**Kick-off: robotic soldering head**

Integrators who build soldering cells on SCARA robots keep asking us for a complete head: a hot iron with its own solder wire feeder. They fit it to one customer's boards, so they need to set its angles on site and keep them. We plan 60 a year. It is a mid-priced product: cost matters, but downtime matters more.

**It fits**
- A 20 h7 ball-spline quill with a 4 mm cross hole, turning 170° each way.
- 48 V, 24 V and 6 bar air from the robot's cabinet; 4 mm air tube.
- 500 g spools, 70 mm across, 78 mm long, with a 20 mm bore.

**It must**
- Weigh at most 4 kg with a full spool.
- At its standard setting, be at most 420 mm wide and put the joint on the quill's axis. From the top of its grip on the quill to the raised tip, at most 300 mm.
- Run the tip at up to 450 °C and press it on the joint with a set force from 4 to 10 N.
- Let the iron be set from 10° to 30° off vertical, and the wire from 45° to 65° off the iron, with the wire still meeting the tip. Settings hold against 3 N m.
- Let the fitter aim the wire by 2 mm each way.
- Draw iron and wire back at least 15 mm each between joints, and by itself when the air fails or the cell is stopped.
- Feed 0.8 mm wire at 40 mm/s with 15 N, and report wire that slips or runs out. Sizes from 0.5 to 1.0 mm will follow.
- Earth tip and wire, for static-sensitive boards.
- Let an operator change the tip with one spanner.

**Shop and suppliers:** we have turning, milling, sheet-metal work and assembly in house. Around us are foundries, moulders, printing services, platers, heat treaters, spring makers, circuit board houses and the usual catalogue suppliers.

The designer's answer:

## What the joint asks for

The tip presses with 4 to 10 N, while the wire arrives from the side and leaves first. The two therefore need separate strokes. Three other loads matter: 15 N on the wire, 3 N m on every angle setting, and the weight of the feeder with its spool.

The moving feeder weighs about 1.7 kg with a full spool, or 17 N. That is more than the whole tip force, so it must not ride with the iron.

## A V under the quill

Iron and wire lie in one plane and point at one spot on the quill's axis, 20 mm beyond the raised tip. The iron leans 17° and the wire 30° the other way.

| Choice | Taken | Rejected, and why |
|---|---|---|
| Strokes | one air slide each | One shared slide: the wire couldn't leave first, and 17 N of feeder would add to a 4 N tip force |
| Drive of the strokes | air | Motor and screw: needs force sensing, and doesn't lift when power fails |
| Feeder angle | arc centred on the joint | Hinge 170 mm away: 10° moves the wire 2 × 170 × sin 5° = 30 mm off the tip |
| Spool | on the feeder | On the robot: if 340° of rotation wraps the wire's conduit, friction of 0.3 multiplies drag by e^1.8 = 6, so 1.3 to 2.8 N becomes 8 to 17 N |
| Wire grip | toothed wheel | Smooth wheel: 0.2 × 22 N = 4.4 N, against 15 N |

## Keeping the wire on the tip

The iron turns on a bush 190 mm from the joint; a second screw in a curved slot clamps it. Two pins fix the standard angle and are pulled for another.

Tilting the iron moves the joint, so the feeder must follow. Its arc plate hangs on a pin in line with the iron's pivot, and an 8 mm tie rod swings the two together. The feeder's own plate has a curved key that runs in the arc's groove at 170 mm radius.

The price is that the joint leaves the quill's axis away from the standard angle, by up to 63 mm at the far end of the range. The robot's tool offset takes this up. A second arc for the iron would avoid it, at the cost of more mass and room beside the quill.

A bought dovetail stage shifts the feeder 3 mm each way across the plane. The needle's holder ends in a ball that tilts 3° each way: 57 × tan 3° = 3 mm at the needle's end.

## What each axis needs and has

Screw preloads are taken as 2 kN for M4 and 3 kN for M5, with friction of 0.15 on one face.

| Axis | Needs | Has |
|---|---|---|
| Iron slide, two 8 mm pistons | 10 N + 15 N spring − 3 N weight = 22 N | 101 mm² × 0.25 MPa = 25 N |
| Feeder slide, two 12 mm pistons | 45 N spring, less weight | 226 mm² × 0.6 MPa = 136 N |
| Wire feed | 15 N × 9.5 mm = 0.14 N m | gearmotor, 0.3 N m |
| Iron tilt | 3 N m | 2,000 × 0.15 × 25.5 mm = 7.6 N m |
| Arc swing | 3 N m + weight, 2.2 kg × 0.19 m = 4 N m with the feeder far out | 3,000 × 0.15 × 19 mm = 8.6 N m |
| Feeder tilt | 3 N m + about 4 N m of weight | 2 × 3,000 × 0.15 × 170 mm = 153 N m |

With the clamps loose, the feeder and a full spool still pull with about 4 N m, both at the arc and at the feeder's plate. Disc springs therefore brake both. For greasy faces I take friction as 0.08, to be tested with a full spool; until then, a hand belongs under the feeder when the clamps are loosened.

- **Arc:** four single discs would give 285 N × 0.08 × 2 faces × 35 mm = 1.6 N m, and 3 N m when dry. They stand in four nests of three instead: 855 N and 4.8 N m.
- **Feeder's plate:** a shoulder screw in the arc's long slot carries eight smaller discs: 213 N × 0.08 × 2 faces × 170 mm = 5.8 N m.

Dry faces hold about twice as much. The fitter therefore swings the arc by its outer end, with up to 80 N, and not by the iron, whose tie rod stands only 36 mm from the pivot.

The iron's stroke is 25 mm, so it meets the joint with 5 mm left, and pressure, not an end stop, sets the force. At 1.6 to 2.2 bar that is 16 to 22 N, plus 3 N of weight, less 15 N of spring: 4 to 10 N. The regulator for it, and valves that vent both slides at a stop, belong in the robot's cabinet.

Each lift spring surrounds an acetal pin that keeps it from buckling. I estimate 9 N for the raised iron (3.5 N of weight) and 28 N for the feeder (17 N). Stainless wire is less stiff than spring steel and could give a seventh less, which still exceeds both weights.

## Driving soft wire

A 19 mm toothed wheel pushes the wire. A roller on a sprung lever presses it on: 40 N × 12.5/22.5 = 22 N. At 46 rpm the wheel feeds 46 mm/s.

Above it, a second pair only measures. Its wheel turns a magnet over an encoder chip, so slip and an empty spool both show. One handle opens both pairs by a rocker, and its cam passes dead centre to hold them open for threading.

## Keeping 450 °C out of the box

The heater is a bought 48 V, 130 W cartridge: 2.7 A. The tip's nut draws the tip against a stainless nose whose wall thins to 0.5 mm. I estimate about 170 °C at its flange, to be tested.

A plastic barrier separates nose and box. With 503 mm² of section, 11.5 mm of thickness, 0.5 W/mK and 120 K across it, it passes about 2.6 W. No screw crosses it from hot side to cold.

## Materials and processes for 60 a year

Casting or moulding tools won't pay back, so shapes suit bar, plate and standard cutters. The pockets of iron box and feeder housing have 4.2 mm corners for an 8 mm cutter.

| Pieces | Material | Process |
|---|---|---|
| Hub, blocks, arc, tilt plate, iron box, housing, spool arm | 6061-T6 | milled, anodised |
| Face plate, 6 mm | 6061-T6 | laser-cut, holes milled, nickel-plated to carry the wire's earth |
| Drive blade, 2 mm | stainless 420 | laser-cut, hardened |
| Drive hub and cap, rollers, measuring wheel | brass C360 | turned |
| Nose, tip nut | stainless 303 | turned |
| Roller levers, needle seat and cap | stainless 303 | milled |
| Heat barrier | PPS-GF40 | turned, then drilled |
| Guide pins, spool bushes | acetal | turned |
| Springs | stainless 301, spring steel | coiled |

Slides, stage, gearmotor, heater, tip, bearings, switches and fittings are bought. Dowels locate the slides and most of the blocks and plates that carry them, so these return to their places after service.

## Cables, assembly and service

One 7 mm cable serves the iron. One 6.5 mm cable ends in a D-sub plug on the feeder. Four air tubes and four switch leads run up beside them. On the iron's board the supply socket has four pins and the heater's three, so their plugs can't be swapped.

A stop collar goes on the quill first, then hub, stage and arc, feeder, iron carrier, iron and spool. The wire drive is built on its face plate at the bench and goes in as a unit. Two screws, reached through windows in the cover, release the iron. The heater comes out downward with its plugs on.

## Check against the brief

| Target | Verdict |
|---|---|
| Quill, supplies, spool | met: two M5 grip 18 mm of quill, and a screw enters its cross hole; 48 V, 24 V and 6 bar by 4 mm tube suffice; 19.8 mm bushes fit the spool's 20 mm bore |
| ±170° of rotation | the head allows it; the hose and cable loop is to be tested |
| 4 kg | to be weighed: my sum is 3.0 kg plus 0.54 kg of spool |
| 420 mm wide, 300 mm from grip to tip | met: about 380 mm, and 259 mm with the stop collar |
| Joint on the axis | met at the standard setting |
| 450 °C | to be tested |
| 4 to 10 N | reached by calculation, with a regulator in the cabinet; seal friction adds about 1 N of scatter. The cable's pull isn't in the sum, and the stainless spring may push 2 N less, so force must be measured against pressure before release |
| Angles | met: iron 0 to 37°, wire 37 to 77° off it, with the limits below |
| Holding 3 N m | met by the clamps: 7.6 N m at the iron, and 8.6 N m at the arc against 7 with the weight; greasy faces still leave 4.1 N m, and 4.6 plus the brake's 4.8 N m; the bought stage's rated moment is to be checked, also against the 9 N m of the arc's dry brake while the fitter swings it |
| Aim, 2 mm | met: 3 mm |
| Drawing back 15 mm | met: 20 mm each |
| Lifting without air | to be tested: the springs exceed the weights, but the feeder slide's seal friction is unknown; the cabinet's valves must vent the slides; if the feeder sticks, it needs a stiffer spring |
| 40 mm/s, 15 N | speed met: 46 mm/s; force to be tested: the motor can give 32 N, but the teeth's grip is unproven; the adjuster can raise their 22 N to 28 N |
| Slip and run-out | met: the measuring wheel lags or stops while feed is commanded; the cabinet must compare the two |
| 0.5 to 1.0 mm wire | met by the rollers, which close on wire from 0.3 mm, and by the guides' 1.5 mm throats; needle and holder are changed together, but only the 0.8 mm pair is in the model, so the others must be drawn |
| Earthing | to be tested: each cable has an earth core; the resistance on through nose and needle to tip and wire isn't shown, and must be measured hot and cold |
| One spanner | to be tested: the nut has 16 mm flats, but the nose has none, so the tightening torque passes through the plastic barrier; what its inserts and two M2.5 screws bear when hot must be worked out first, and the nut's torque set below it |
| Cost | not costed: the parts list must be priced for 60 a year |

Weak spots, of which the last two stay open:
- With the iron tilted more than 10° beyond standard, the spool arm bars the last 5° of the feeder's inward way. That leaves 42°, just inside the target.
- Beyond about 65° from vertical, the spindle hangs lower than the raised tip. The brief needs only 65 − 10 = 55°, so the slots must be shortened to end at 65° off the iron and at 10° of iron lean. Until then, users must stop at 60°.
- The spool overhangs the feeder slide. Its moment must be checked against the slide's catalogue limit; above that, the feeder needs a larger slide.

design.py (build123d, millimetres) builds the pieces and their assembly, and ends with product, the parts list, where each made piece names the folder of its shop programs. Its other words: bodies: what moves as one, the first standing still; joins: how the copies of a body hold; joints: a tree, each at 0 in the pose drawn; holds_by: the pair that keeps a setting, or hand, or load; stops: copies that meet at the end of a range; loops: pins that close a linkage; couples: gears, screws, belts and cables; followers: pushed along until they touch; springs: their two ends; cables: drawn only; order: each copy with the way it comes from, and how far; show: about six seconds of the product at work; stands: false if it is held, hung or bolted down; mounted: what a wall, door or bench holds; along: threaded on before the wire is fixed; bends: pressed aside as the other moves; part_of: the larger machine; in_place: wound, tied or threaded where it sits; yearly: how many are made in a year; spec: the ratings, loads, sizes and flows of such a product; drives: what moves each axis; tools: tool points with their payload. Part 1 of 4:

FILE: design.py
"""Robot soldering head: an iron and a wire feeder, each on an air slide, hung in a V under the quill of a SCARA."""

import math
from types import SimpleNamespace

from build123d import *


# ---- Metric screws: pitch, clearance hole, head, counterbore, key
PITCH = {2: 0.4, 2.5: 0.45, 3: 0.5, 4: 0.7, 5: 0.8, 6: 1, 12: 1.5}
CLEAR = {2: 2.4, 2.5: 2.9, 3: 3.4, 4: 4.5, 5: 5.5, 6: 6.6}
HEAD = {2: 3.8, 2.5: 4.5, 3: 5.5, 4: 7, 5: 8.5, 6: 10}
SINK = {2.5: 5, 3: 6.5, 4: 8, 5: 9.5}
KEY = {2: 1.5, 2.5: 2, 3: 2.5, 4: 3, 5: 4, 6: 5}
SUNK = {2.5: 2.7, 3: 3.2, 4: 4.4, 5: 5.5}  # depth of a counterbore
DOWEL_D, DOWEL_L = 3, 8
DOWEL_SEAT, DOWEL_HOLE = DOWEL_L / 2, DOWEL_L / 2 + 1  # deep in the piece that it is pressed into, and in the other
PRESS = 0.02  # a dowel's hole is reamed so much under size in one piece, and so much over in the other
DOWEL_TIGHT, DOWEL_SLIP = DOWEL_D - PRESS, DOWEL_D + PRESS
PILOT_UNDER, PILOT_DEEP = 0.2, 0.6  # the drilled hole that goes on under a reamed seat
LEAD_IN = 0.3
FUNNEL = 60  # the angle of every cone that leads the wire in
PLAY = 0.04  # off the shaft of a slip fit
BOND = 0.02  # room for retaining compound round a bearing

# ---- Axes. Iron and wire point at the soldering point, which lies on the quill's axis
POINT_Z = -18.9  # the lifted tip is the lowest point
IRON_LEAN, FEEDER_LEAN = 17, 30  # from the vertical
IRON_TILT = (-17, 20)  # about its pivot
FEEDER_TILT = (-10, 30)  # about the soldering point
REACH = 20  # from the lifted tip to the soldering point
CROSS_TRAVEL = 3  # each way, square to the plane of iron and wire
NEEDLE_TRIM = 3  # degrees each way: 3 mm at the needle's end
HUB_Z = 242  # from the soldering point to the hub's underside
BOX_Z = 112  # along the iron to the box's underside
NIP_Z = 112  # along the wire to the drive wheel

POINT = Pos(0, 0, POINT_Z)
MOUNT = POINT * Pos(0, 0, HUB_Z)
IRON = POINT * Rot(0, -IRON_LEAN, 0) * Pos(0, 0, BOX_Z)
FEEDER = POINT * Rot(0, FEEDER_LEAN, 0) * Pos(0, 0, NIP_Z)

# ---- Mount, from the hub's underside on the quill's axis
QUILL_D, QUILL_BORE, QUILL_L = 20, 14, 68  # the standard 20 h7 ball-spline quill of a SCARA
QUILL_PIN_Z, QUILL_PIN_HOLE, CAP_RIB = 9, 4.1, (3, 5)  # its cross hole, and the height and half width of the cap's rib over it
HOST_BEARING, HOST_BEARING_SPLIT, HOST_BEARING_Z = (QUILL_D, 32, 7), 23.8, 60
COLLAR_D, COLLAR_H, COLLAR_FLAT, COLLAR_FLAT_TURN, COLLAR_TURN = 42, 14, 18.5, -45, -40
COLLAR_BOSS_D, COLLAR_BOSS_H = 28, 4
COLLAR_SCREW_Z, COLLAR_SCREW_L = COLLAR_BOSS_H + COLLAR_H / 2, 8
COLLAR_SINK = (COLLAR_D - QUILL_D) / 2 - COLLAR_SCREW_L + 1  # the tip bears before the head seats
HUB_LEFT, HUB_RIGHT, HUB_HALF, HUB_H, HUB_SPLIT = -18, 13, 24, 18, 0.4
HUB_CRANK, HUB_STEP, HUB_BACK, HUB_TAIL_H = 28, 33, 60, 10  # the tail that carries the cross stage
HUB_CLAMP = [(-18, HUB_H / 2), (18, HUB_H / 2)]
HUB_NUT_SEAT, HUB_NUT_SLOT = 7, 8.2
HUB_SPARE = [(26.5, 5), (41, 5)]  # M4, for hose clips
HUB_SCREWS = [(-10.5, -10), (-10.5, 10)]
HUB_DOWELS = [(-4.5, -13), (-4.5, 12)]
TOP_LEFT, TOP_BACK, TOP_H, TOP_CORNER = -15, 15, 22, 22  # the spool's arm passes the cut corner on the feeder's way down
FRONT_Y, FRONT_T, FRONT_HALF = -29, 12, 32
FRONT_BACK = FRONT_Y + FRONT_T
FRONT_BEVEL_Z, FRONT_ARM_Z, FRONT_FOOT_Z, FRONT_LEG_X, FRONT_R = -19.5, -42.5, -91.5, -9, 4
FRONT_EDGE = 23.5  # the leg's slanted edge, from the iron's axis
FRONT_SCREWS = [(0, -14.5), (18, -14.5)]
FRONT_DOWELS = [(0, -3.5), (18, -3.5)]

# ---- Cross stage and arc
STAGE_LEFT, STAGE_RIGHT, STAGE_FRONT, STAGE_BACK = -40, 18, 18.5, 68.5
STAGE_SPLIT, STAGE_UNDER, STAGE_END = -18, -33, 6
STAGE_MID, STAGE_TONGUE = (STAGE_FRONT + STAGE_BACK) / 2, 36  # the dovetail's length
STAGE_TOP_HOLES, STAGE_TOP_DOWELS = [(x, y) for x in (-6, 7) for y in (39, 54)], [(-13.5, 33.5), (-13.5, 56)]
STAGE_FOOT_HOLES, STAGE_FOOT_DOWELS = [(x, y) for x in (-12, 10) for y in (34, 46)], [(-22, 34), (-22, 62)]
STAGE_LOCK = (-25, -6.5)
REAR_LEFT, REAR_FRONT, REAR_H = -28, 28, 14
REAR_Z = STAGE_UNDER - REAR_H / 2
SWING_PIN, SWING_LUG_HALF, SWING_LUG_T = (6, 16), 6, 12
SWING_SCREW, DRAG_SCREW, SLOT_PLAY = (-8, REAR_Z), (11, REAR_Z), 0.2
DRAG_SHOULDER, DRAG_THREAD_L, WASHER_6 = (6, 16), 9.5, (6.4, 12, 1.6)
DISC_SPRING, DISC_NESTS, DISC_NEST = (6.2, 12.5, 0.5), 4, 3  # so many nests, and so many discs in each: 855 N
DISC_COUNT = DISC_NESTS * DISC_NEST
ARC_Y, ARC_T, ARC_R, ARC_W = 74, 8, 170, 22
DISC_H = (DRAG_SHOULDER[1] - ARC_T - WASHER_6[2]) / DISC_NESTS - (DISC_NEST - 1) * DISC_SPRING[2]  # 0.85 when free
ARC_SCREWS = (-4, 18)  # the clamp screws, in degrees from the vertical
ARC_KEY = (ARC_SCREWS[0], FEEDER_LEAN + 1)  # it reaches under the feeder
ARC_KEY_W, ARC_KEY_H, ARC_WASHER = 9, 3, (5.3, 15, 3)
BRAKE_ANGLE, BRAKE_SHOULDER, BRAKE_THREAD_L, WASHER_5 = 7, (5, 10), 8, (5.3, 10, 1)  # between the clamp screws; it brakes the feeder's plate
BRAKE_SPRING, BRAKE_COUNT, BRAKE_GRIP = (5.2, 10, 0.4), 8, ARC_T - ARC_KEY_H + 0.2  # its shoulder stands on the key
BRAKE_H = (BRAKE_SHOULDER[1] - BRAKE_GRIP - WASHER_5[2]) / BRAKE_COUNT  # 0.7 when free
ARC_WEB, ARC_WEB_END = [(-31, 202), (-14, 221), (20, 221), (70, 197)], 30  # the web's corners, and the angle at which it meets the arc
ARC_SLOT = (ARC_SCREWS[0] + FEEDER_TILT[0], ARC_SCREWS[1] + FEEDER_TILT[1])
TICK_STEP, TICK_L, TICK_DEEP = 5, 3, 0.3  # degrees
TIE_AT, TIE_D, TIE_L, TIE_SEAT, TIE_SLOT, TIE_LOBE_R = (38, 39), 8, 100, 9, (9.5, 8.03), 9  # on the iron's tilt block

# ---- Air slides, from the table's face and the end plate's underside; z is where each stands on the iron or the feeder.
LIGHT = SimpleNamespace(  # the iron's: it meets the joint with 5 mm of its stroke left
    z=20, width=32, thick=22, length=68, table=8, end=6, stroke=REACH + 5,
    axis=15, pistons=(-7, 7), bore=8, rod=4, piston_z=46, piston_l=8, ports=(57, 16), switches=[(12.5, 19), (18, 40)],
    feet=(11, 49), foot_dowels=(20, 60), screw=3, hole_y=11, hole_z=(14, 54), table_dowels=(14, 62), dowel_out=3, end_holes=[(6, -9), (6, 9)])
HEAVY = SimpleNamespace(  # the feeder's: 1.7 kg with a full spool, 0.04 J at the stroke's end
    z=26, width=40, thick=30, length=76, table=10, end=8, stroke=REACH,
    axis=20, pistons=(-9.5, 9.5), bore=12, rod=6, piston_z=58, piston_l=10, ports=(70, 34), switches=[(14.5, 28), (25.5, 50)],
    feet=(21, 62), foot_dowels=(13, 70), screw=4, hole_y=10, hole_z=(16, 60), table_dowels=(4, 69), dowel_out=4, end_holes=[(8, -12), (8, 12)])
SLIDE_RAIL, SWITCH_D, SWITCH_L = 14, 4, 22
TUBE_D, ELBOW_AXIS, ELBOW_REACH, THROTTLE_L = 4, 12, 18.5, 42

# ---- Lift springs: each stands on a lug of its slide's carrier, and bears under the head of a pin on the table
LIFT_SPRING = dict(outer=12, wire=1, active_coils=26, fitted_length=62, free_length=94)  # 9 N lifted, 15 N at the joint
FEEDER_SPRING = dict(outer=12.6, wire=1.3, active_coils=24, fitted_length=LIFT_SPRING["fitted_length"], free_length=95)  # 28 N lifted, 45 N lowered
TAB_T, LUG_GAP, LUG_T, LUG_HALF, LUG_HOLE = 5, 1, 4, 7, 9.7
EAR_T, EAR_END = 3, 4.5  # the iron's tab round its pin: at full stroke, ear and screw clear the steepest feeder
PIN_D, PIN_HEAD_D, PIN_HEAD_H, PIN_THREAD_L = 9.4, 12.5, 3, 13
SPRING_FOOT = LUG_GAP + LUG_T  # above the tab
PIN_L = SPRING_FOOT + LIFT_SPRING["fitted_length"]
PIN_AT, FEEDER_PIN_AT = (27, 9), (20.5, 66)

# ---- Iron, from the box's underside on the tip's axis
BOX_LEFT, BOX_RIGHT, BOX_HALF, BOX_H, BOX_BEVEL = -37, -11, 16, 85, 3
BOX_BULGE_Y, BOX_BULGE_H, FOOT_RIGHT, FOOT_H = 42, 25, 12, 14.5
BOX_WALL, BOX_ROOF, BOX_R, BOX_LEDGE = 3, 6, 4.2, -18
BOX_RIBS, RIB_W, RIB_DEEP = (-33, -28.5, -24, -19.5), 2.5, 1
BOX_SCREWS = [(y, LIGHT.z + LIGHT.hole_z[0]) for y in (-LIGHT.hole_y, LIGHT.hole_y)]
BOX_SCREW_SINK, BOX_BOSS_D, BOX_DOWELS = 1.5, 10, [(0, LIGHT.z + z) for z in LIGHT.table_dowels]
COVER_T, COVER_WINDOW = 2, 7
COVER_SCREWS = [(-12.5, 81.5), (12.5, 81.5), (-12.5, 3.5), (38.5, 3.5), (38.5, 21.5)]
GLAND_AT, CABLE_D, GLAND_H = (-25, 28), 7, 14
BOOT, BOOT_BODY_L, BOOT_RIBS, BOOT_L = Pos(0, 0, GLAND_H) * Rot(7, -4, 0), 16, (21, 26.5, 32), 34  # the bend guard, as the cable holds it
CLAMP_AT, CLAMP_SCREW, CLAMP_T = (-29, 21), (-25, 10), 2
LEAD_WAY_D, TUNNEL, TUNNEL_Z = 12, (14, 9), 7.7  # the heater passes them with its plugs on
BOARD_T, BOARD_CORNER, BOARD_HOLE = 1.6, 1.5, 2.7
IRON_BOARD, IRON_BOARD_Z, IRON_BOARD_HOLES = (34, 24), 58, (-8.5, 8.5)
BARRIER_D, BARRIER_H, BARRIER_RIM, SPIGOT_D, SPIGOT_H = 28, 12, 1, 15, 1.5
BARRIER_SCREWS, BARRIER_GRIP, INSERT = [(0, -10), (0, 10)], 5, (3, 4, 4)
NOSE_FLANGE_D, NOSE_FLANGE_T, NOSE_D, NOSE_L = 26, 2, 13, 25
NOSE_THREAD, NOSE_PITCH, NOSE_THREAD_L, NOSE_RELIEF, NOSE_RELIEF_D = 12, 1, 8, 2, 10.5
NOSE_BORES = [(12, 13.5), (9, 23), (6, NOSE_L)]  # diameter and depth: with the tip at 450 C, thin walls keep the flange at 170 C
NOSE_SCREWS = [(x, y) for x in (-7, 7) for y in (-7, 7)]
NUT_D, NUT_FLATS, NUT_L, NUT_LIP, NUT_BORE, NUT_THREAD_L = 17.6, 16, 15, 3, 8.2, 10
NUT_DIMPLE_D, NUT_DIMPLE_DEEP, NUT_DIMPLE_Z = 3, 0.5, 4
TIP_D, TIP_L, TIP_CONE, TIP_END, TIP_COLLAR_D, TIP_COLLAR_H, TIP_BORE = 8, 55, 17, 1.6, 10, 3, 5.1  # over its plating and liner
TIP_Z = -BARRIER_H - NOSE_L - TIP_L
HEATER_D, HEATER_IN_TIP, HEATER_FLANGE_T, HEATER_HEAD_D, HEATER_HEAD_H = 5, 37.5, 0.5, 10, 8
BARRIER_SEAT = HEATER_FLANGE_T - BARRIER_H
PLATE_LEFT, PLATE_RIGHT, PLATE_Z = BOX_RIGHT + LIGHT.thick, 20, (LIGHT.z + LUG_GAP, 85)
PIVOT, CLAMP_R, PIVOT_D, PIVOT_SEAT = (34.5, 75), 25.5, 7, 3
SETTING_HOLES, SETTING_PIN_L, SETTING_THREAD_L = [(27.5, 75), (27.5, 40)], 20, 5  # their pins fix the standard angle, and are pulled for another
BLOCK_T, BLOCK_Z, BLOCK_TOE, BLOCK_KNEE_Z, BLOCK_CROWN = 12, (23.5, 83), 40, 60, 42
BLOCK_SCREWS, BLOCK_DOWELS = [[(FRONT_BACK + BLOCK_T / 2, z) for z in pair] for pair in ((34, 66), (28, 79))]
STRAP_W, STRAP_T = 10, 6

# ---- Feeder, from the wire between the drive wheel and its roller
WIRE_D, WIRE_TOP, FEED = 0.8, 125, 18
FACE_LEFT, FACE_RIGHT, FACE_Z, FACE_R = -36, 16, (-23, 117), 4
FACE_Y, FACE_T, NOTCH_X, NOTCH_Z = 12, 6, -31, 88
FACE_BACK = FACE_Y + FACE_T
FACE_SCREWS, SPARE_SCREW = [(-31, -18), (-31, 17), (-31, 45.5), (11, 45.5), (11, 112)], (-17, 49)
FACE_DOWELS = [(-31.5, 8), (11.5, 70)]
HOUSING_BACK, HOUSING_FLOOR = 35, 31
HOUSING_POCKET, HOUSING_R = ((-27, -19), (7, 111)), 4.2
SLIDE_X, FLOOR_BOSS_D, FLOOR_BOSS_H = -8, 8, 2
TABLE_SCREWS = [(SLIDE_X + k * HEAVY.hole_y, HEAVY.z + z) for k in (-1, 1) for z in HEAVY.hole_z]
TABLE_DOWELS = [(SLIDE_X, HEAVY.z + z) for z in HEAVY.table_dowels]
ROLLER_D, ROLLER_R, ROLLER_Y, PAIR_PITCH = 19, 1.2, (-4, 3), 58.5
ROLLER_BORE, KNURL_W = 7.5, 2
NIP_X = (ROLLER_D + WIRE_D) / 2
PAIRS = (0, PAIR_PITCH)  # the driving and the measuring pair
MOTOR_D, GEAR_L, MOTOR_L, MOTOR_BOSS_D, MOTOR_BOSS_H = 22, 22, 28, 12, 2
MOTOR_SHAFT_D, MOTOR_SHAFT_L, MOTOR_FLAT, MOTOR_PCD = 4, 12, 1.5, 17
MOTOR_SCREWS = [(-NIP_X + i * MOTOR_PCD / 8 ** 0.5, k * MOTOR_PCD / 8 ** 0.5) for i in (-1, 1) for k in (-1, 1)]
MOTOR_WAY_D, CAN_TOP, CAN_BACK, CAN_WALL, CAN_BOSS, CAN_R = 30, 19, 76, 2.5, 6, 5.2
CAN_SCREWS = [(-22.5, 14), (2.5, 14), (-22.5, -14), (2.5, -14)]
WHEEL_D, WHEEL_CHEEK, WHEEL_HUB_D, WHEEL_NECK_D, WHEEL_SPIGOT_D = 17, 3, 15, 9, 4
WHEEL_WAY_D, WHEEL_END = WHEEL_NECK_D + 0.5, FACE_BACK - MOTOR_BOSS_H - 0.5
WHEEL_SCREWS, WHEEL_SET_Y, WHEEL_SLOT = [(0, -5.3), (0, 5.3)], 8.5, (1.5, 0.8)
BLADE_T, BLADE_TEETH, BLADE_LAND, BLADE_GULLET = 2, 20, 0.2, 0.8
SHOULDER_D, SHOULDER_L, SHOULDER_THREAD_L = 4, 10, 4.5
BEARING_684, SPACER_D, SPACER_BORE, SPACER_L = (4, 9, 4), 5.6, 4.1, 2.9
BEARING_MF106, MF106_FLANGE, MF106_INNER = (6, 10, 3), (11.2, 0.6), 7.3
BEARING_SHIM = (6.1, 8, 1.5)  # the rear flange stands off the plate, so the shaft does not squeeze the balls
ENCODER_SEAT = FACE_Y - MF106_FLANGE[1] + 2 * BEARING_MF106[2] + BEARING_SHIM[2]
MAGNET_D, MAGNET_H, MAGNET_SEAT_D = 6, 2.5, 6.1  # magnetised across its diameter
SHAFT_HEAD_D, SHAFT_HEAD_H, SHAFT_END_Y, SHAFT_THREAD_L = 9, 4.5, -1, 8.5
LEVER_PIVOT, LEVER_W, LEVER_TAIL, LEVER_Y, LEVER_STEP = (12, 22.5), 8, 20, (2.2, 5, 11.8), 13
LEVER_OPEN, LEVER_PIN_RISE = (6, 11), (19.5, 17.5)  # degrees, to their stop pins, which stand so far above the pivots
LINK_Y, HOOK_X, HOOK_Z = 8, (-1, 1.2), (39.5, 48)  # the drive lever's hook and the release lever's arms lie behind the wheels
SPRING_Y, SPRING_Z, SPRING_POCKET = 7, LEVER_PIVOT[1] + 12.5, 6
DRIVE_SEAT_X, MEASURING_SEAT_X, LEVER_SEAT_X = -11, -10, 12
DRIVE_SPRING = dict(outer=5.5, wire=1, active_coils=15, fitted_length=LEVER_SEAT_X - DRIVE_SEAT_X, free_length=28.5)  # 22 N on the wire, 28 N at most
MEASURING_SPRING = dict(outer=5.5, wire=0.6, active_coils=12, fitted_length=LEVER_SEAT_X - MEASURING_SEAT_X, free_length=28)  # 3 N on the wire
GUIDE_W, GUIDE_Z, GUIDE_Y, GUIDE_BORE, GUIDE_SEAT_D, GUIDE_SEAT_L = 13, (12.5, 23.5), -5, 2, 3, 4
THROAT = 1.5  # every funnel but the needle's ends in it; from there to the next one the wire's way only widens
GUIDE_SCREWS = [(x, sum(GUIDE_Z) / 2) for x in (-3.5, 3.5)]
INLET_D, INLET_L, INLET_NECK_D, INLET_NECK_L, EYE_L = 7, 16, 5, 4.5, 3
INLET_MOUTH, INLET_BORE, INLET_BORE_L, EYE_MOUTH = 5, 1.8, 12, 4
ADJUST_BLOCK_X, ADJUST_BLOCK_Z, ADJUST_BLOCK_HEEL = (-26, -17), (11, 44), 17
ADJUST_BLOCK_SCREW, ADJUST_BLOCK_DOWEL = (-21.5, 21), (-21.5, 28)
ADJUSTER_HEAD_D, ADJUSTER_HEAD_L, ADJUSTER_PIN_D, ADJUSTER_PIN_L, ADJUSTER_RELIEF = 8, 12.5, 3.2, 19.5, (4.6, 2)
ADJUSTER_TRAVEL = 1.5  # then its head seats, and its pin is still 2 mm short of the lever
ADJUSTER_THREAD_L = DRIVE_SEAT_X - ADJUST_BLOCK_X[0] + ADJUSTER_TRAVEL
RELEASE_PIVOT, RELEASE_BOSS_R, RELEASE_SWING, RELEASE_SHOULDER_L = (1, 61), 4, 7.3, FACE_Y - LINK_Y
RELEASE_BLADE_X, RELEASE_BLADE_Z, RELEASE_Y = (-13.5, -9), (73, 95.5), -6
RELEASE_HEEL_X, RELEASE_HEEL_Z, RELEASE_TOP_X, RELEASE_TOP_Z = -21.5, (85, 91), -7.5, 104.5
RELEASE_ARM_Z, FINGER_W, FINGER_Z = (64.6, 69.8), 3, 44.5
TOE_GAP, FINGER_GAP = 0.4, 0.8  # the rollers close on wire from 0.3; without wire, toe and finger keep them 0.1 off their wheels
HANDLE_PIVOT, HANDLE_HALF, HANDLE_TIP, HANDLE_TIP_R, HANDLE_SINK = (-16, 102), 5.5, (-18.5, 118.5), 2.5, 7.5
CAM_R, CAM_THROW, HANDLE_SHOULDER_L, HANDLE_SWING = 4, 4.4, 12, 105  # 21 degrees past dead centre
STOP_X, STOP_Z, STOP_SCREWS = (-19.5, RELEASE_BLADE_X[0]), (71, 82), [(-16.5, 73.7), (-16.5, 79.3)]
SENSOR_X, SENSOR_Z, SENSOR_Y, SENSOR_SCREWS = (-30, -22), (81, 95), 3, [(-26, 84.5), (-26, 91.5)]  # 0.5 from the lever at rest, 3 when released
SENSOR_WAY, SENSOR_WAY_D, SENSOR_SLIT, SENSOR_BUSH = (1, 108.5), 4.5, 2.5, (3, 5, FACE_T)  # the lead is laid in through the slit, its plug on
SEAT_X, SEAT_HALF, SEAT_Z, SEAT_EAR_Y, SEAT_SPLIT, SEAT_SCREW = -23.5, 11, (-23, -12), 5, 0.3, (-19, -17.5)
BALL_D, BALL_Z, BALL_NECK_D, BALL_WAY_D, CAP_Y = 8, -17, 4.3, 5, -5
CAP_SCREWS = [(-7.5, BALL_Z), (7.5, BALL_Z)]
HOLDER_L, HOLDER_NECK_L, HOLDER_GRIP_L, HOLDER_END_D, HOLDER_TOP, HOLDER_MOUTH = 33, 7, 8, 3.2, BALL_D / 2 - 0.5, 3.2
NEEDLE_D, NEEDLE_BORE, NEEDLE_L, NEEDLE_SEAT, NEEDLE_FIT, NEEDLE_MOUTH = 1.6, 1, 43, 19, 1.65, 1.54
NEEDLE_END_Z = BALL_Z - HOLDER_L + NEEDLE_SEAT - NEEDLE_L
FEEDER_BOARD, FEEDER_BOARD_HOLES, STANDOFF_L = (56, 30), [(9, -11), (-9, 11)], 8
STANDOFFS = [(-NIP_X + across, PAIR_PITCH - along) for along, across in FEEDER_BOARD_HOLES]
DSUB_AT, DSUB_PITCH, POST_H, FLANGE_T = (-13.5, 25), 25, 5, 1  # D-sub 9 to IEC 60807-3
DSUB_REAR, DSUB_NOTCH_W = (19.3, 10.7), 19.8  # its rear shell, and the notch that this slides into
DSUB_SCREWS = [(DSUB_AT[0] + k * DSUB_PITCH / 2, DSUB_AT[1]) for k in (-1, 1)]
HOOD_W, HOOD_T, HOOD_SHOULDER, HOOD_L, HOOD_NECK_W, FEEDER_CABLE_D = 33, 15, 31, 43, 14, 6.5
HOOD_SCREW = (10.5, 26.5)
ARM_T, ARM_Y = 6, (13, 33)
ARM_LINE = [(NOTCH_X, NOTCH_Z + 1), (NOTCH_X, 121), (-49, 141), (-51, 166), (-40, 192), (-22, 205), (-22, 228)]  # its inner face
ARM_SCREWS = [(25, 95), (25, 108)]
SPINDLE_AT = (ARM_LINE[-1][0], 23, 218)
SPINDLE_D, SPINDLE_L, SPINDLE_ROOT_D, SPINDLE_ROOT_L, SPINDLE_THREAD_L = 12, 154, 15, 24, 12
SPINDLE_GROOVES, SPINDLE_GROOVE_W = (7, 15), 2
SPOOL_D, SPOOL_L, SPOOL_FLANGE, SPOOL_BORE, SPOOL_CORE, SPOOL_RIBS = 70, 78, 4, 20, 28, 8
COIL_D, COIL_RIDGES = 58, 22
BUSH_D, BUSH_FLANGE, BUSH_L = 26, 3, 12
DRAG_SPRING = dict(outer=16, wire=1.2, active_coils=4, fitted_length=11, free_length=16)  # 1.3 to 2.8 N of pull on the wire
RETAINER_D, RETAINER_L, WASHER_12 = 21, 12, (13, 24, 2.5)
SPOOL_Z = SPINDLE_ROOT_L + BUSH_FLANGE  # along the spindle
RETAINER_Z = SPOOL_Z + SPOOL_L + BUSH_FLANGE + WASHER_12[2] + DRAG_SPRING["fitted_length"]
CLIP_D, CLIP_HOLE, CLIP_Z, CLIP_LOOP, CLIP_LEG = 1.8, 2, RETAINER_Z + RETAINER_L + 2.5, 36, 24

# ---- Leads, and the sockets on the boards that they end in: middle, number of pins
SWITCH_LEAD_D, LEAD_PITCH, CORE_D, SENSOR_LEAD_D = 2.7, 3, 1.3, 2
MARKER_W, MARKER_L, SLEEVE_L, TIE_W = 7, 14, 15, 4.8
XH_PITCH, XH_MATED, PH_PITCH, PH_MATED, PH_AXIS = 2.5, 9.8, 2, 8, 2.5  # JST XH and PH
CABLE_SOCKET, HEATER_SOCKET = ((-9.8, 6.7), 4), ((-12, -5.6), 3)  # unlike in their number of pins, so the plugs can't be swapped
CABLE_TC_SOCKET, HEATER_TC_SOCKET = ((12, 3.6), 2), ((12, -3.6), 2)  # side by side, so equally warm
DSUB_SOCKET, SENSOR_SOCKET, MOTOR_SOCKET = ((-21, -4), 8), ((-21, 10), 3), ((21, 0), 2)

UP = (Align.CENTER, Align.CENTER, Align.MIN)
DOWN = (Align.CENTER, Align.CENTER, Align.MAX)
SIDES = {"+X": (0, 90, 0), "-X": (0, -90, 0), "+Y": (-90, 0, 0), "-Y": (90, 0, 0), "+Z": (0, 0, 0), "-Z": (180, 0, 0)}


# ---------------------------------------------------------------- Features

def on(side, level, points):
    """Places on the face that looks toward side; a point gives the other two coordinates, in the order x, y, z."""
    axis = "XYZ".index(side[1])
    return [Location((*p[:axis], level, *p[axis:]), SIDES[side]) for p in points]


def across(y):
    """The sketch plane of a plate that stands at y: the sketch shows x and z, and the plate grows toward the front."""
    return Plane.XZ.offset(-y)


def span(a, b):
    """A rectangle from corner to corner."""
    return [a, (b[0], a[1]), b, (a[0], b[1])]


def outline(points):
    """A polygon where its corners lie, whichever way round they are listed."""
    area = sum(a[0] * b[1] - b[0] * a[1] for a, b in zip(points, [*points[1:], points[0]]))
    return list(points if area > 0 else points[::-1])


def corners(sketch, *points):
    """The sketch's corners nearest to these points."""
    return [sketch.vertices().sort_by_distance((*p, 0))[0] for p in points]


def block(x, y, z, mode=Mode.ADD):
    with Locations((sum(x) / 2, sum(y) / 2, sum(z) / 2)):
        Box(abs(x[1] - x[0]), abs(y[1] - y[0]), abs(z[1] - z[0]), mode=mode)


def drilled(places, d, depth):
    with Locations(*places):
        Cylinder(d / 2, depth, align=DOWN, mode=Mode.SUBTRACT)


def lead_in(places, d):
    with Locations(*places):
        Cone(d / 2, d / 2 + LEAD_IN, LEAD_IN, align=DOWN, mode=Mode.SUBTRACT)


def fitted(places, d, depth):
    """A close-fitting hole with its lead-in."""
    drilled(places, d, depth)
    lead_in(places, d)


def pin_seat(places, d=DOWEL_TIGHT, depth=DOWEL_SEAT):
    """A blind reamed hole: the pin bottoms on the step to the narrower drilled one."""
    fitted(places, d, depth)
    drilled(places, round(d) - PILOT_UNDER, depth + PILOT_DEEP)


def hole_and_slot(places, depth):
    """For a pair of dowels, as slides and stages are sold: a round hole, and an oblong one that points at it."""
    first, second = places
    fitted([first], DOWEL_SLIP, depth)
    with BuildSketch(Plane(second.position, second.position - first.position, Plane(second).z_dir), mode=Mode.PRIVATE) as oblong:
        SlotOverall(DOWEL_SLIP + 1, DOWEL_SLIP)
    extrude(oblong.sketch, amount=-depth, mode=Mode.SUBTRACT)


def funnel(mouth, throat, z):
    with Locations((0, 0, z)):
        Cone(throat / 2, mouth / 2, (mouth - throat) / 2 / math.tan(math.radians(FUNNEL / 2)), align=DOWN, mode=Mode.SUBTRACT)


def tapped(places, size, depth, blind=True):
    """A metric thread; a blind one is drilled three pitches deeper."""
    drilled(places, size, depth)
    if blind:
        drilled(places, size - PITCH[size], depth + 3 * PITCH[size])


def counterbored(places, size, depth, sunk=None):
    drilled(places, CLEAR[size], depth)
    drilled(places, SINK[size], sunk or SUNK[size])


def rod(d, z0, z1, mode=Mode.ADD):
    with Locations((0, 0, min(z0, z1))):
        Cylinder(d / 2, abs(z1 - z0), align=UP, mode=mode)


def rims(part, *places):
    """The round edges about the z axis that have these diameters and heights."""
    circles = part.edges().filter_by(GeomType.CIRCLE)
    return [e for e in circles for d, z in places if abs(2 * e.radius - d) < 1e-3 and (e.arc_center - Vector(0, 0, z)).length < 1e-3]


def polar(radius, degrees):
    """x and z of a point that lies so far from the vertical."""
    return radius * math.sin(math.radians(degrees)), radius * math.cos(math.radians(degrees))


def arc_band(radius, angles, width, centre=(0, 0)):
    """A curved slot with round ends; the angles count from the vertical."""
    with BuildSketch(mode=Mode.PRIVATE) as band:
        SlotArc(Edge.make_circle(radius, Plane((*centre, 0)), 90 - max(angles), 90 - min(angles)), width)
    return band.sketch


def iron_in_mount(x, z):
    at = (MOUNT.inverse() * IRON * Pos(x, 0, z)).position
    return at.X, at.Z


def swing_slot(screw):
    """Radius and end angles of the slot in which a screw of the rear block runs."""
    right, up = screw[0] - SWING_PIVOT[0], screw[1] - SWING_PIVOT[1]
    return math.hypot(right, up), [math.degrees(math.atan2(right, up)) + end for end in IRON_TILT]


def lever_pin(k, edge):
    """Where the pin stands that stops lever k; the edge that meets it lies so far inside the pivot."""
    sin, cos = polar(1, LEVER_OPEN[k])
    return LEVER_PIVOT[0] - (edge + DOWEL_D / 2 + LEVER_PIN_RISE[k] * sin) / cos, LEVER_PIVOT[1] + PAIRS[k] + LEVER_PIN_RISE[k]


def handle_pin(side, turn):
    """Where the pin stands that this side of the cam meets, when the handle is turned so far."""
    at = (Pos(*HANDLE_PIVOT) * Rot(0, 0, turn) * Pos(side * (CAM_R + DOWEL_D / 2), -CAM_R)).position
    return at.X, at.Y


TILT_SCREWS = [iron_in_mount(*PIVOT), iron_in_mount(PIVOT[0], PIVOT[1] - CLAMP_R)]
SWING_PIVOT = TILT_SCREWS[0]
ARC_PIVOT, ARC_TIE = [(x, z + HUB_Z) for x, z in (SWING_PIVOT, iron_in_mount(*TIE_AT))]
TIE_WAY = (ARC_PIVOT[0] - ARC_TIE[0], 0, ARC_PIVOT[1] - ARC_TIE[1])
DRAG_R, DRAG_ANGLES = swing_slot(DRAG_SCREW)
TICKS = [  # middle, inner radius and angle: the feeder's tilt is read at the second clamp screw, the iron's at the drag screw
    *[((0, 0), ARC_R - ARC_W / 2 - 1, ARC_SCREWS[1] + a) for a in range(FEEDER_TILT[0], FEEDER_TILT[1] + 1, TICK_STEP)],
    *[(ARC_PIVOT, DRAG_R + WASHER_6[1] / 2, DRAG_ANGLES[0] + a) for a in range(0, IRON_TILT[1] - IRON_TILT[0], TICK_STEP)]]
LEVER_PINS = [lever_pin(0, LEVER_PIVOT[0] - HOOK_X[0]), lever_pin(1, LEVER_W / 2)]
HANDLE_PINS = [handle_pin(-1, 0), handle_pin(1, HANDLE_SWING)]
*KEY_SCREWS, BRAKE_SCREW = [(x, z - NIP_Z) for x, z in (polar(ARC_R, a - FEEDER_LEAN) for a in (*ARC_SCREWS, BRAKE_ANGLE))]


# ---------------------------------------------------------------- Mount

def make_collar():
    """Stop collar: it keeps the quill from drawing the head up into the host's arm."""
    top = COLLAR_BOSS_H + COLLAR_H
    with BuildPart() as collar:
        rod(COLLAR_BOSS_D, 0, COLLAR_BOSS_H)
        rod(COLLAR_D, COLLAR_BOSS_H, top)
        rod(QUILL_D, 0, top, Mode.SUBTRACT)
        chamfer(rims(collar, (COLLAR_D, top), (COLLAR_D, COLLAR_BOSS_H), (QUILL_D, 0), (QUILL_D, top)), 0.5)
        with Locations(Rot(0, 0, COLLAR_FLAT_TURN) * Pos(COLLAR_FLAT + 5, 0, top / 2)):
            Box(10, COLLAR_D, top, mode=Mode.SUBTRACT)
        screws = on("+X", COLLAR_D / 2, [(0, COLLAR_SCREW_Z)]) + on("-Y", -COLLAR_D / 2, [(0, COLLAR_SCREW_Z)])
        tapped(screws, 4, COLLAR_D / 2, blind=False)
        drilled(screws, SINK[4], COLLAR_SINK)
    return collar.part


def make_hub():
    with BuildPart() as hub:
        with BuildSketch() as plan:
            Polygon(*outline([(HUB_LEFT, -HUB_HALF), (-HUB_SPLIT, -HUB_HALF), (-HUB_SPLIT, HUB_CRANK), (HUB_RIGHT, HUB_CRANK),
                              (HUB_RIGHT, HUB_BACK), (HUB_LEFT, HUB_BACK)]), align=None)
            fillet(corners(plan, (-HUB_SPLIT, HUB_CRANK)), 4.2)
            Circle(QUILL_D / 2, mode=Mode.SUBTRACT)
        extrude(amount=HUB_H)
        block((HUB_LEFT, HUB_RIGHT), (HUB_STEP, HUB_BACK), (HUB_TAIL_H, HUB_H), Mode.SUBTRACT)
        counterbored(on("-X", HUB_LEFT, HUB_CLAMP), 5, -HUB_LEFT)
        tapped(on("-X", HUB_LEFT, HUB_SPARE), 4, 5)
        counterbored(on("+Z", HUB_TAIL_H, STAGE_TOP_HOLES), 4, HUB_TAIL_H)
        tapped(on("-Z", 0, HUB_SCREWS), 4, 9.5)
        fitted(on("-Z", 0, HUB_DOWELS), DOWEL_SLIP, DOWEL_HOLE)
        pin_seat(on("-Z", 0, STAGE_TOP_DOWELS))
        lead_in(on("+Z", HUB_H, [(0, 0)]), QUILL_D)
    return hub.part


def make_hub_cap():
    """The screw in its rib enters the quill's cross hole: it clocks the head, and holds it if the clamp slackens."""
    (rise, half), top = CAP_RIB, HUB_H - 0.3
    with BuildPart() as cap:
        with BuildSketch(Plane.XY.offset(0.3)) as plan:
            Polygon(*span((HUB_SPLIT, -HUB_HALF), (HUB_RIGHT, HUB_HALF)), align=None)
            Polygon((HUB_RIGHT, -half - rise), (HUB_RIGHT + rise, -half), (HUB_RIGHT + rise, half), (HUB_RIGHT, half + rise), align=None)
            fillet(corners(plan, (HUB_RIGHT, -half - rise), (HUB_RIGHT, half + rise)), 4.2)
            Circle(QUILL_D / 2, mode=Mode.SUBTRACT)
        extrude(amount=top - 0.3)
        lead_in(on("+Z", top, [(0, 0)]), QUILL_D)
        drilled(on("+X", HUB_RIGHT, HUB_CLAMP), CLEAR[5], HUB_RIGHT)
        tapped(on("+X", HUB_RIGHT + rise, [(0, QUILL_PIN_Z)]), 4, HUB_RIGHT, blind=False)
        with BuildSketch(Plane.YZ.offset(HUB_NUT_SEAT)):  # open slots keep the nuts from turning
            with Locations(*[(math.copysign(HUB_HALF, y), z) for y, z in HUB_CLAMP]):
                SlotCenterToCenter(2 * (HUB_HALF - HUB_CLAMP[1][0] + 1), HUB_NUT_SLOT)
        extrude(amount=HUB_RIGHT, mode=Mode.SUBTRACT)
    return cap.part


def make_top_block():
    with BuildPart() as top:
        with BuildSketch():
            Polygon(*outline([(TOP_LEFT, FRONT_BACK), (FRONT_HALF, FRONT_BACK), (FRONT_HALF, TOP_BACK - TOP_CORNER),
                              (FRONT_HALF - TOP_CORNER, TOP_BACK), (TOP_LEFT, TOP_BACK)]), align=None)
        extrude(amount=-TOP_H)
        drilled(on("+Z", 0, HUB_SCREWS), CLEAR[4], TOP_H)
        pin_seat(on("+Z", 0, HUB_DOWELS))
        tapped(on("-Y", FRONT_BACK, FRONT_SCREWS), 4, 10)
        pin_seat(on("-Y", FRONT_BACK, FRONT_DOWELS))
    return top.part


def make_front_plate():
    lean = math.radians(IRON_LEAN)
    knee = (FRONT_EDGE + FRONT_HALF * math.cos(lean)) / math.sin(lean) - HUB_Z
    toe = -FRONT_HALF + (knee - FRONT_FOOT_Z) * math.tan(lean)
    with BuildPart() as plate:
        with BuildSketch(across(FRONT_BACK)) as face:
            Polygon(*outline([(FRONT_HALF, 0), (TOP_LEFT, 0), (-FRONT_HALF, FRONT_BEVEL_Z), (-FRONT_HALF, knee), (toe, FRONT_FOOT_Z),
                              (FRONT_LEG_X, FRONT_FOOT_Z), (FRONT_LEG_X, FRONT_ARM_Z), (FRONT_HALF, FRONT_ARM_Z)]), align=None)
            fillet(corners(face, (FRONT_LEG_X, FRONT_ARM_Z)), FRONT_R + 0.2)
        extrude(amount=FRONT_T)
        counterbored(on("-Y", FRONT_Y, FRONT_SCREWS + TILT_SCREWS), 4, FRONT_T)
        fitted(on("+Y", FRONT_BACK, FRONT_DOWELS), DOWEL_SLIP, FRONT_T)
        fitted(on("-Y", FRONT_Y, [iron_in_mount(*p) for p in SETTING_HOLES]), DOWEL_SLIP, FRONT_T)
        fitted(on("+Y", FRONT_BACK, TILT_SCREWS[:1]), PIVOT_D, PIVOT_SEAT)  # seat of the pivot bush
    return plate.part


def make_rear_block():
    """Its lug holds the arc's pivot pin in line with the iron's pivot."""
    under, (x, z) = STAGE_UNDER - REAR_H, SWING_PIVOT
    with BuildPart() as rear:
        block((REAR_LEFT, STAGE_RIGHT), (REAR_FRONT, ARC_Y), (under, STAGE_UNDER))
        block((REAR_LEFT, round(x) + SWING_LUG_HALF), (ARC_Y - SWING_LUG_T, ARC_Y), (round(z) - SWING_LUG_HALF, under))
        counterbored(on("-Z", under, STAGE_FOOT_HOLES), 4, REAR_H)
        pin_seat(on("+Z", STAGE_UNDER, STAGE_FOOT_DOWELS))
        tapped(on("+Y", ARC_Y, [SWING_SCREW, DRAG_SCREW]), 5, 11)
        pin_seat(on("+Y", ARC_Y, [SWING_PIVOT]), SWING_PIN[0] - PRESS, SWING_PIN[1] / 2)
    return rear.part


def make_arc_plate():
    """Groove and long slot are centred on the soldering point, the piece's origin. The tie rod in its lobe swings the plate
    with the iron, so that this point stays on the tip. The slots' ends are the stops."""
    back, outer, left = ARC_Y + ARC_T, ARC_R + ARC_W / 2, ARC_WEB[0][0]
    with BuildPart() as arc:
        with BuildSketch(across(back)) as face:
            add(arc_band(ARC_R, ARC_SLOT, ARC_W))
            Polygon(*outline([(left, ARC_R), *ARC_WEB, polar(ARC_R, ARC_WEB_END), (0, ARC_R)]), align=None)
            with Locations(ARC_TIE):
                Circle(TIE_LOBE_R)
            fillet(corners(face, polar(outer, ARC_WEB_END - 2), *ARC_WEB, (left, ARC_R + 8),
                           *[(ARC_TIE[0] + k * TIE_LOBE_R, ARC_R - ARC_W / 2) for k in (-1, 1)]), 8)
            add(arc_band(ARC_R, ARC_SLOT, 5 + SLOT_PLAY), mode=Mode.SUBTRACT)
            for screw, d in ((SWING_SCREW, 5), (DRAG_SCREW, DRAG_SHOULDER[0])):
                add(arc_band(*swing_slot(screw), d + SLOT_PLAY, ARC_PIVOT), mode=Mode.SUBTRACT)
            with Locations(ARC_TIE):  # the slot points at the pivot, so the rod does not bind
                SlotOverall(*TIE_SLOT, rotation=math.degrees(math.atan2(TIE_WAY[2], TIE_WAY[0])), mode=Mode.SUBTRACT)
        extrude(amount=ARC_T)
        with BuildSketch(across(ARC_Y)):  # open at its far end, where the key runs out
            add(arc_band(ARC_R, (ARC_SLOT[0] - 0.5, ARC_KEY[1] + FEEDER_TILT[1]), ARC_KEY_W))
        extrude(amount=-ARC_KEY_H, mode=Mode.SUBTRACT)
        fitted(on("-Y", ARC_Y, [ARC_PIVOT]), SWING_PIN[0] + PRESS, ARC_T)
        for (x, z), radius, angle in TICKS:
            with BuildSketch(Plane(Pos(x, back, z) * Rot(0, angle, 0) * Pos(0, 0, radius))):
                Polygon((0, -TICK_DEEP), (TICK_DEEP, 0), (-TICK_DEEP, 0), align=None)
            extrude(amount=TICK_L + 1, mode=Mode.SUBTRACT)
    return arc.part


def make_tilt_plate():
    """Carries the feeder's slide and lift spring."""
    front, left, lug = HOUSING_BACK + HEAVY.thick, SLIDE_X - HEAVY.width / 2, (FEEDER_PIN_AT[0] - LUG_HALF - 1, FEEDER_PIN_AT[0] + LUG_HALF)
    key, width, foot, right, top = [a - FEEDER_LEAN for a in ARC_KEY], ARC_W - 4, HEAVY.z + LUG_GAP, lug[0] - 5, HEAVY.z + HEAVY.length
    with BuildPart() as plate:
        with BuildSketch(across(ARC_Y)) as face:
            Polygon((left, foot), (lug[1], foot), (lug[1], foot + LUG_T), (right, foot + LUG_T), (right, top), (left, top), align=None)
            add(arc_band(ARC_R, (key[0], -5), width, (0, -NIP_Z)))
            fillet(corners(face, *[(left, math.sqrt((ARC_R + k * width / 2) ** 2 - left ** 2) - NIP_Z) for k in (-1, 1)], (right, foot + LUG_T)), 5.2)
        extrude(amount=ARC_Y - front)
        block((lug[0] + 0.3, lug[1]), (FEEDER_PIN_AT[1] - LUG_HALF, front), (foot, foot + LUG_T))
        drilled(on("+Z", foot + LUG_T, [FEEDER_PIN_AT]), LUG_HOLE, LUG_T)
        with BuildSketch(across(ARC_Y)):
            add(arc_band(ARC_R, key, ARC_KEY_W - 0.08, (0, -NIP_Z)))
        extrude(amount=0.2 - ARC_KEY_H)
        tapped(on("+Y", ARC_Y + ARC_KEY_H, KEY_SCREWS), 5, ARC_Y + ARC_KEY_H - front, blind=False)
        tapped(on("+Y", ARC_Y + ARC_KEY_H, [BRAKE_SCREW]), 4, ARC_Y + ARC_KEY_H - front, blind=False)
        counterbored(on("+Y", ARC_Y, [(SLIDE_X, HEAVY.z + z) for z in HEAVY.feet]), 4, ARC_Y - front)
        pin_seat(on("-Y", front, [(SLIDE_X, HEAVY.z + z) for z in HEAVY.foot_dowels]))
    return plate.part


def make_feeder_tab():
    """Under the end plate of the feeder's slide."""
    (x, y), half, front = FEEDER_PIN_AT, LUG_HALF - 0.5, HOUSING_BACK + 0.5
    holes = [(SLIDE_X - side, HOUSING_BACK + up) for up, side in HEAVY.end_holes]
    left, right = holes[1][0] - 5, SLIDE_X + HEAVY.width / 2
    with BuildPart() as tab:
        with BuildSketch(Plane.XY.offset(HEAVY.z)) as plan:
            Polygon((left, front), (right, front), (x + half, y - half), (x + half, y + half), (x - half, y + half), (left, holes[1][1] + 7), align=None)
            fillet(plan.vertices(), 3)
        extrude(amount=-TAB_T)
        counterbored(on("-Z", HEAVY.z - TAB_T, holes), 3, TAB_T)
        drilled(on("+Z", HEAVY.z, [FEEDER_PIN_AT]), CLEAR[4], TAB_T)
    return tab.part


# ---------------------------------------------------------------- Iron

def make_tilt_block():
    """Turns on the pivot bush; the clamp screw runs in its slot, whose ends are the stops."""
    low, high = BLOCK_Z
    knee = BLOCK_TOE + (BLOCK_KNEE_Z - low) * math.tan(math.radians(IRON_LEAN))
    with BuildPart() as wedge:
        with BuildSketch(across(FRONT_BACK + BLOCK_T)):
            Polygon((PLATE_RIGHT, low), (BLOCK_TOE, low), (knee, BLOCK_KNEE_Z), (BLOCK_CROWN, high), (PLATE_RIGHT, high), align=None)
            add(arc_band(CLAMP_R, [180 + a for a in IRON_TILT], 4.2, PIVOT), mode=Mode.SUBTRACT)
        extrude(amount=BLOCK_T)
        fitted(on("-Y", FRONT_BACK, [PIVOT]), PIVOT_D, BLOCK_T)
        pin_seat(on("-Y", FRONT_BACK, SETTING_HOLES), DOWEL_D, SETTING_PIN_L - FRONT_T)
        pin_seat(on("+Y", FRONT_BACK + BLOCK_T, [TIE_AT]), TIE_D - PRESS, TIE_SEAT)
        tapped(on("-X", PLATE_RIGHT, BLOCK_SCREWS), 4, 8.5)
        pin_seat(on("-X", PLATE_RIGHT, BLOCK_DOWELS))
    return wedge.part


def make_pivot_bush():
    length = PIVOT_SEAT + BLOCK_T - 0.5
    with BuildPart() as bush:
        rod(PIVOT_D - PLAY, 0, length)
        chamfer(bush.edges().filter_by(GeomType.CIRCLE), LEAD_IN)
        rod(CLEAR[4], 0, length, Mode.SUBTRACT)
    return bush.part


def make_clamp_strap():
    """The nut of both tilt screws: it squeezes the tilt block against the front plate."""
    with BuildPart() as strap:
        with BuildSketch():
            SlotCenterToCenter(CLAMP_R, STRAP_W, rotation=90)
        extrude(amount=STRAP_T)
        tapped(on("+Z", STRAP_T, [(0, -CLAMP_R / 2), (0, CLAMP_R / 2)]), 4, STRAP_T, blind=False)
    return strap.part


def make_slide_plate():
    thick, half, lug = PLATE_RIGHT - PLATE_LEFT, LIGHT.width / 2, (PLATE_Z[0], PLATE_Z[0] + LUG_T)
    with BuildPart() as plate:
        block((PLATE_LEFT, PLATE_RIGHT), (-half, half), PLATE_Z)
        block((PLATE_RIGHT, PIN_AT[0] + LUG_HALF), (PIN_AT[1] - LUG_HALF, half), lug)  # the lift spring's seat
        drilled(on("+Z", lug[1], [PIN_AT]), LUG_HOLE, LUG_T)
        counterbored(on("+X", PLATE_RIGHT, [(0, LIGHT.z + z) for z in LIGHT.feet]), 4, thick)
        pin_seat(on("-X", PLATE_LEFT, [(0, LIGHT.z + z) for z in LIGHT.foot_dowels]))
        counterbored(on("-X", PLATE_LEFT, BLOCK_SCREWS), 4, thick)
        fitted(on("+X", PLATE_RIGHT, BLOCK_DOWELS), DOWEL_SLIP, DOWEL_HOLE)
    return plate.part


def make_spring_tab():
    """Under the slide's end plate; it carries the guide pin."""
    left, right, half = BOX_RIGHT + 0.5, PLATE_LEFT - 2, LIGHT.width / 2
    ear, end = PIN_AT[1] - LUG_HALF + 1, PIN_AT[0] + EAR_END
    with BuildPart() as tab:
        with BuildSketch(Plane.XY.offset(LIGHT.z)) as plan:
            Polygon((left, -half), (right, -half), (right, ear), (end, ear), (end, half), (left, half), align=None)
            fillet(corners(plan, (right, ear), (end, ear), (end, half)), 4.2)
        extrude(amount=-TAB_T)
        block((PIN_AT[0] - LUG_HALF, end), (ear, half), (LIGHT.z - TAB_T, LIGHT.z - EAR_T), Mode.SUBTRACT)
        counterbored(on("-Z", LIGHT.z - TAB_T, [(BOX_RIGHT + x, y) for x, y in LIGHT.end_holes]), 3, TAB_T)
        drilled(on("+Z", LIGHT.z, [PIN_AT]), CLEAR[4], TAB_T)
    return tab.part


def make_guide_pin():
    """Fills its lift spring, which so can't buckle, and rides on it with its head."""
    top = PIN_L + PIN_HEAD_H
    with BuildPart() as pin:
        rod(PIN_D, 0, PIN_L)
        rod(PIN_HEAD_D, PIN_L, top)
        chamfer(rims(pin, (PIN_D, 0), (PIN_HEAD_D, top)), 0.8)
        tapped(on("-Z", 0, [(0, 0)]), 4, PIN_THREAD_L)
    return pin.part

def box_outline():
    """The box as seen from its cover, in y and z."""
    with BuildSketch(mode=Mode.PRIVATE) as side:
        Polygon((-BOX_HALF, 0), (BOX_BULGE_Y, 0), (BOX_BULGE_Y, BOX_BULGE_H), (BOX_HALF, BOX_BULGE_H), (BOX_HALF, BOX_H),
                (BOX_BEVEL - BOX_HALF, BOX_H), (-BOX_HALF, BOX_H - BOX_BEVEL), align=None)
        fillet(corners(side, (BOX_HALF, BOX_BULGE_H)), BOX_R)
        fillet(corners(side, (BOX_BULGE_Y, 0), (BOX_BULGE_Y, BOX_BULGE_H), (BOX_HALF, BOX_H)), 2)
    return side.sketch


def box_room(ledges):
    """The pocket, which passes round the bosses of the screws."""
    side, end, step = BOX_HALF - BOX_WALL, BOX_BULGE_Y - BOX_WALL, BOX_BULGE_H - BOX_ROOF
    with BuildSketch(mode=Mode.PRIVATE) as room:
        Polygon((-side, BOX_WALL), (end - 4, BOX_WALL), (end - 4, step), (side, step), (side, BOX_H - BOX_ROOF), (-side, BOX_H - BOX_ROOF), align=None)
        with Locations(*BOX_SCREWS):
            Circle(BOX_BOSS_D / 2, mode=Mode.SUBTRACT)
        with Locations(COVER_SCREWS[2]):
            Circle(3.5, mode=Mode.SUBTRACT)
        if ledges:
            with Locations(*[(math.copysign(side, y), IRON_BOARD_Z) for y in IRON_BOARD_HOLES]):
                SlotCenterToCenter(2 * (side - IRON_BOARD_HOLES[1]), 6, mode=Mode.SUBTRACT)
            with Locations(BOX_DOWELS[0]):
                Rectangle(2 * side, BOX_BOSS_D, mode=Mode.SUBTRACT)
        offset(amount=-BOX_R)
        offset(amount=BOX_R)
    return room.sketch


def make_iron_box():
    floor = BOX_RIGHT - BOX_WALL
    with BuildPart() as box:
        with BuildSketch(Plane.YZ.offset(BOX_LEFT)):
            add(box_outline())
        extrude(amount=BOX_RIGHT - BOX_LEFT)
        block((BOX_RIGHT, FOOT_RIGHT), (-BOX_HALF, BOX_HALF), (0, FOOT_H))
        for depth, ledges in ((BOX_LEDGE - BOX_LEFT, False), (floor - BOX_LEFT, True)):
            with BuildSketch(Plane.YZ.offset(BOX_LEFT)):
                add(box_room(ledges))
            extrude(amount=depth, mode=Mode.SUBTRACT)
        for x in BOX_RIBS:  # cooling grooves
            block((x - RIB_W / 2, x + RIB_W / 2), (COVER_SCREWS[2][0] - BOX_HALF, BOX_BULGE_Y), (0, RIB_DEEP), Mode.SUBTRACT)
        tapped(on("-X", BOX_LEFT, COVER_SCREWS), 2.5, 5)
        counterbored(on("-X", BOX_LEFT, BOX_SCREWS), 3, BOX_RIGHT - BOX_LEFT, BOX_SCREW_SINK)
        tapped(on("-X", BOX_LEDGE, [(y, IRON_BOARD_Z) for y in IRON_BOARD_HOLES]), 2.5, BOX_RIGHT - BOX_LEDGE, blind=False)
        pin_seat(on("+X", BOX_RIGHT, BOX_DOWELS), depth=DOWEL_L - LIGHT.dowel_out)
        with BuildSketch(Plane.YZ.offset(floor)):  # the way of the heater's plugs
            with Locations((0, TUNNEL_Z)):
                SlotOverall(*TUNNEL)
        extrude(amount=LEAD_WAY_D / 2 + 1 - floor, mode=Mode.SUBTRACT)
        drilled(on("-Z", 0, [(0, 0)]), LEAD_WAY_D, TUNNEL_Z)
        fitted(on("-Z", 0, [(0, 0)]), SPIGOT_D, SPIGOT_H + 0.5)
        tapped(on("-Z", 0, BARRIER_SCREWS), 2.5, 6.5)
        tapped(on("+Z", BOX_BULGE_H, [GLAND_AT]), 12, BOX_ROOF + 4, blind=False)  # M12 x 1.5 to EN 60423
        tapped(on("+Z", BOX_H, [CLAMP_SCREW]), 3, BOX_ROOF + 2, blind=False)
    return box.part


def make_iron_cover():
    with BuildPart() as cover:
        with BuildSketch(Plane.YZ.offset(BOX_LEFT)):
            add(box_outline())
        extrude(amount=-COVER_T)
        drilled(on("+X", BOX_LEFT, COVER_SCREWS), CLEAR[2.5], COVER_T)
        drilled(on("+X", BOX_LEFT, BOX_SCREWS), COVER_WINDOW, COVER_T)  # the iron comes off its slide without being opened
    return cover.part


def make_heat_barrier():
    """Screws of its own hold it on the box, and the nose's screws end in its inserts: no metal runs across it,
    and about 3 W pass. Its rim centres heater and nose."""
    low, recess = -BARRIER_H - BARRIER_RIM, NOSE_FLANGE_D + 0.1
    with BuildPart() as barrier:
        rod(BARRIER_D, low, 0)
        rod(SPIGOT_D - 0.1, 0, SPIGOT_H)
        rod(LEAD_WAY_D, low, SPIGOT_H, Mode.SUBTRACT)
        rod(recess, low, BARRIER_SEAT, Mode.SUBTRACT)
        chamfer(rims(barrier, (BARRIER_D, low), (BARRIER_D, 0), (SPIGOT_D - 0.1, SPIGOT_H), (recess, low)), LEAD_IN)
        counterbored(on("-Z", BARRIER_SEAT, BARRIER_SCREWS), 2.5, -BARRIER_SEAT, -BARRIER_SEAT - BARRIER_GRIP)
        drilled(on("-Z", BARRIER_SEAT, NOSE_SCREWS), INSERT[1], INSERT[2] + 0.5)
    return barrier.part


def make_nose():
    shoulder = NOSE_THREAD_L + NOSE_RELIEF - NOSE_L
    with BuildPart() as nose:
        rod(NOSE_FLANGE_D, -NOSE_FLANGE_T, 0)
        rod(NOSE_D, shoulder, -NOSE_FLANGE_T)
        rod(NOSE_RELIEF_D, shoulder - NOSE_RELIEF, shoulder)
        rod(NOSE_THREAD, -NOSE_L, shoulder - NOSE_RELIEF)
        for d, depth in NOSE_BORES:
            rod(d, -depth, 0, Mode.SUBTRACT)
        chamfer(rims(nose, (NOSE_THREAD, -NOSE_L)), 0.7)
        chamfer(rims(nose, (NOSE_FLANGE_D, 0), (NOSE_FLANGE_D, -NOSE_FLANGE_T), (NOSE_D, shoulder), (NOSE_BORES[0][0], 0)), LEAD_IN)
        drilled(on("+Z", 0, NOSE_SCREWS), CLEAR[3], NOSE_FLANGE_T)
    return nose.part


def nut_dimples():
    return [Rot(0, 0, 60 * k) * on("+Y", NUT_FLATS / 2, [(0, NUT_DIMPLE_Z)])[0] for k in range(6)]


def make_tip_nut():
    """Nearly as hot as the tip, which tints it gold: of the nose's steel, so it stays tight. Its thread gets ceramic anti-seize paste."""
    with BuildPart() as nut:
        rod(NUT_D, 0, NUT_L)
        chamfer(rims(nut, (NUT_D, 0)), 2.5)
        chamfer(rims(nut, (NUT_D, NUT_L)), 0.8)
        with BuildSketch():
            RegularPolygon(NUT_FLATS / 2, 6, major_radius=False)
        extrude(amount=NUT_L, mode=Mode.INTERSECT)
        rod(NUT_BORE, 0, NUT_L, Mode.SUBTRACT)
        rod(NOSE_THREAD - NOSE_PITCH, NUT_LIP, NUT_L, Mode.SUBTRACT)
        rod(NOSE_THREAD, NUT_L - NUT_THREAD_L, NUT_L, Mode.SUBTRACT)
        drilled(nut_dimples(), NUT_DIMPLE_D, NUT_DIMPLE_DEEP)
    return nut.part


def make_iron_board():
    """Sockets, fuse and surge diode of the heater, and the sockets of its thermocouple."""
    with BuildPart() as board:
        with BuildSketch() as plan:
            Rectangle(*IRON_BOARD)
            chamfer(plan.vertices(), BOARD_CORNER)
        extrude(amount=BOARD_T)
        drilled(on("+Z", BOARD_T, [(0, y) for y in IRON_BOARD_HOLES]), BOARD_HOLE, BOARD_T)
    return board.part


# ---------------------------------------------------------------- Feeder

def feeder_outline(notch):
    """Face plate and housing, in x and z; the arm lies in the notch."""
    low, high = FACE_Z
    with BuildSketch(mode=Mode.PRIVATE) as face:
        Polygon((FACE_LEFT, low), (FACE_RIGHT, low), (FACE_RIGHT, high), (notch, high), (notch, NOTCH_Z - 3), (FACE_LEFT, NOTCH_Z - 8), align=None)
        fillet(corners(face, (FACE_LEFT, low), (FACE_RIGHT, low), (FACE_RIGHT, high)), FACE_R)
        fillet(corners(face, (notch, NOTCH_Z - 3)), 6)
    return face.sketch
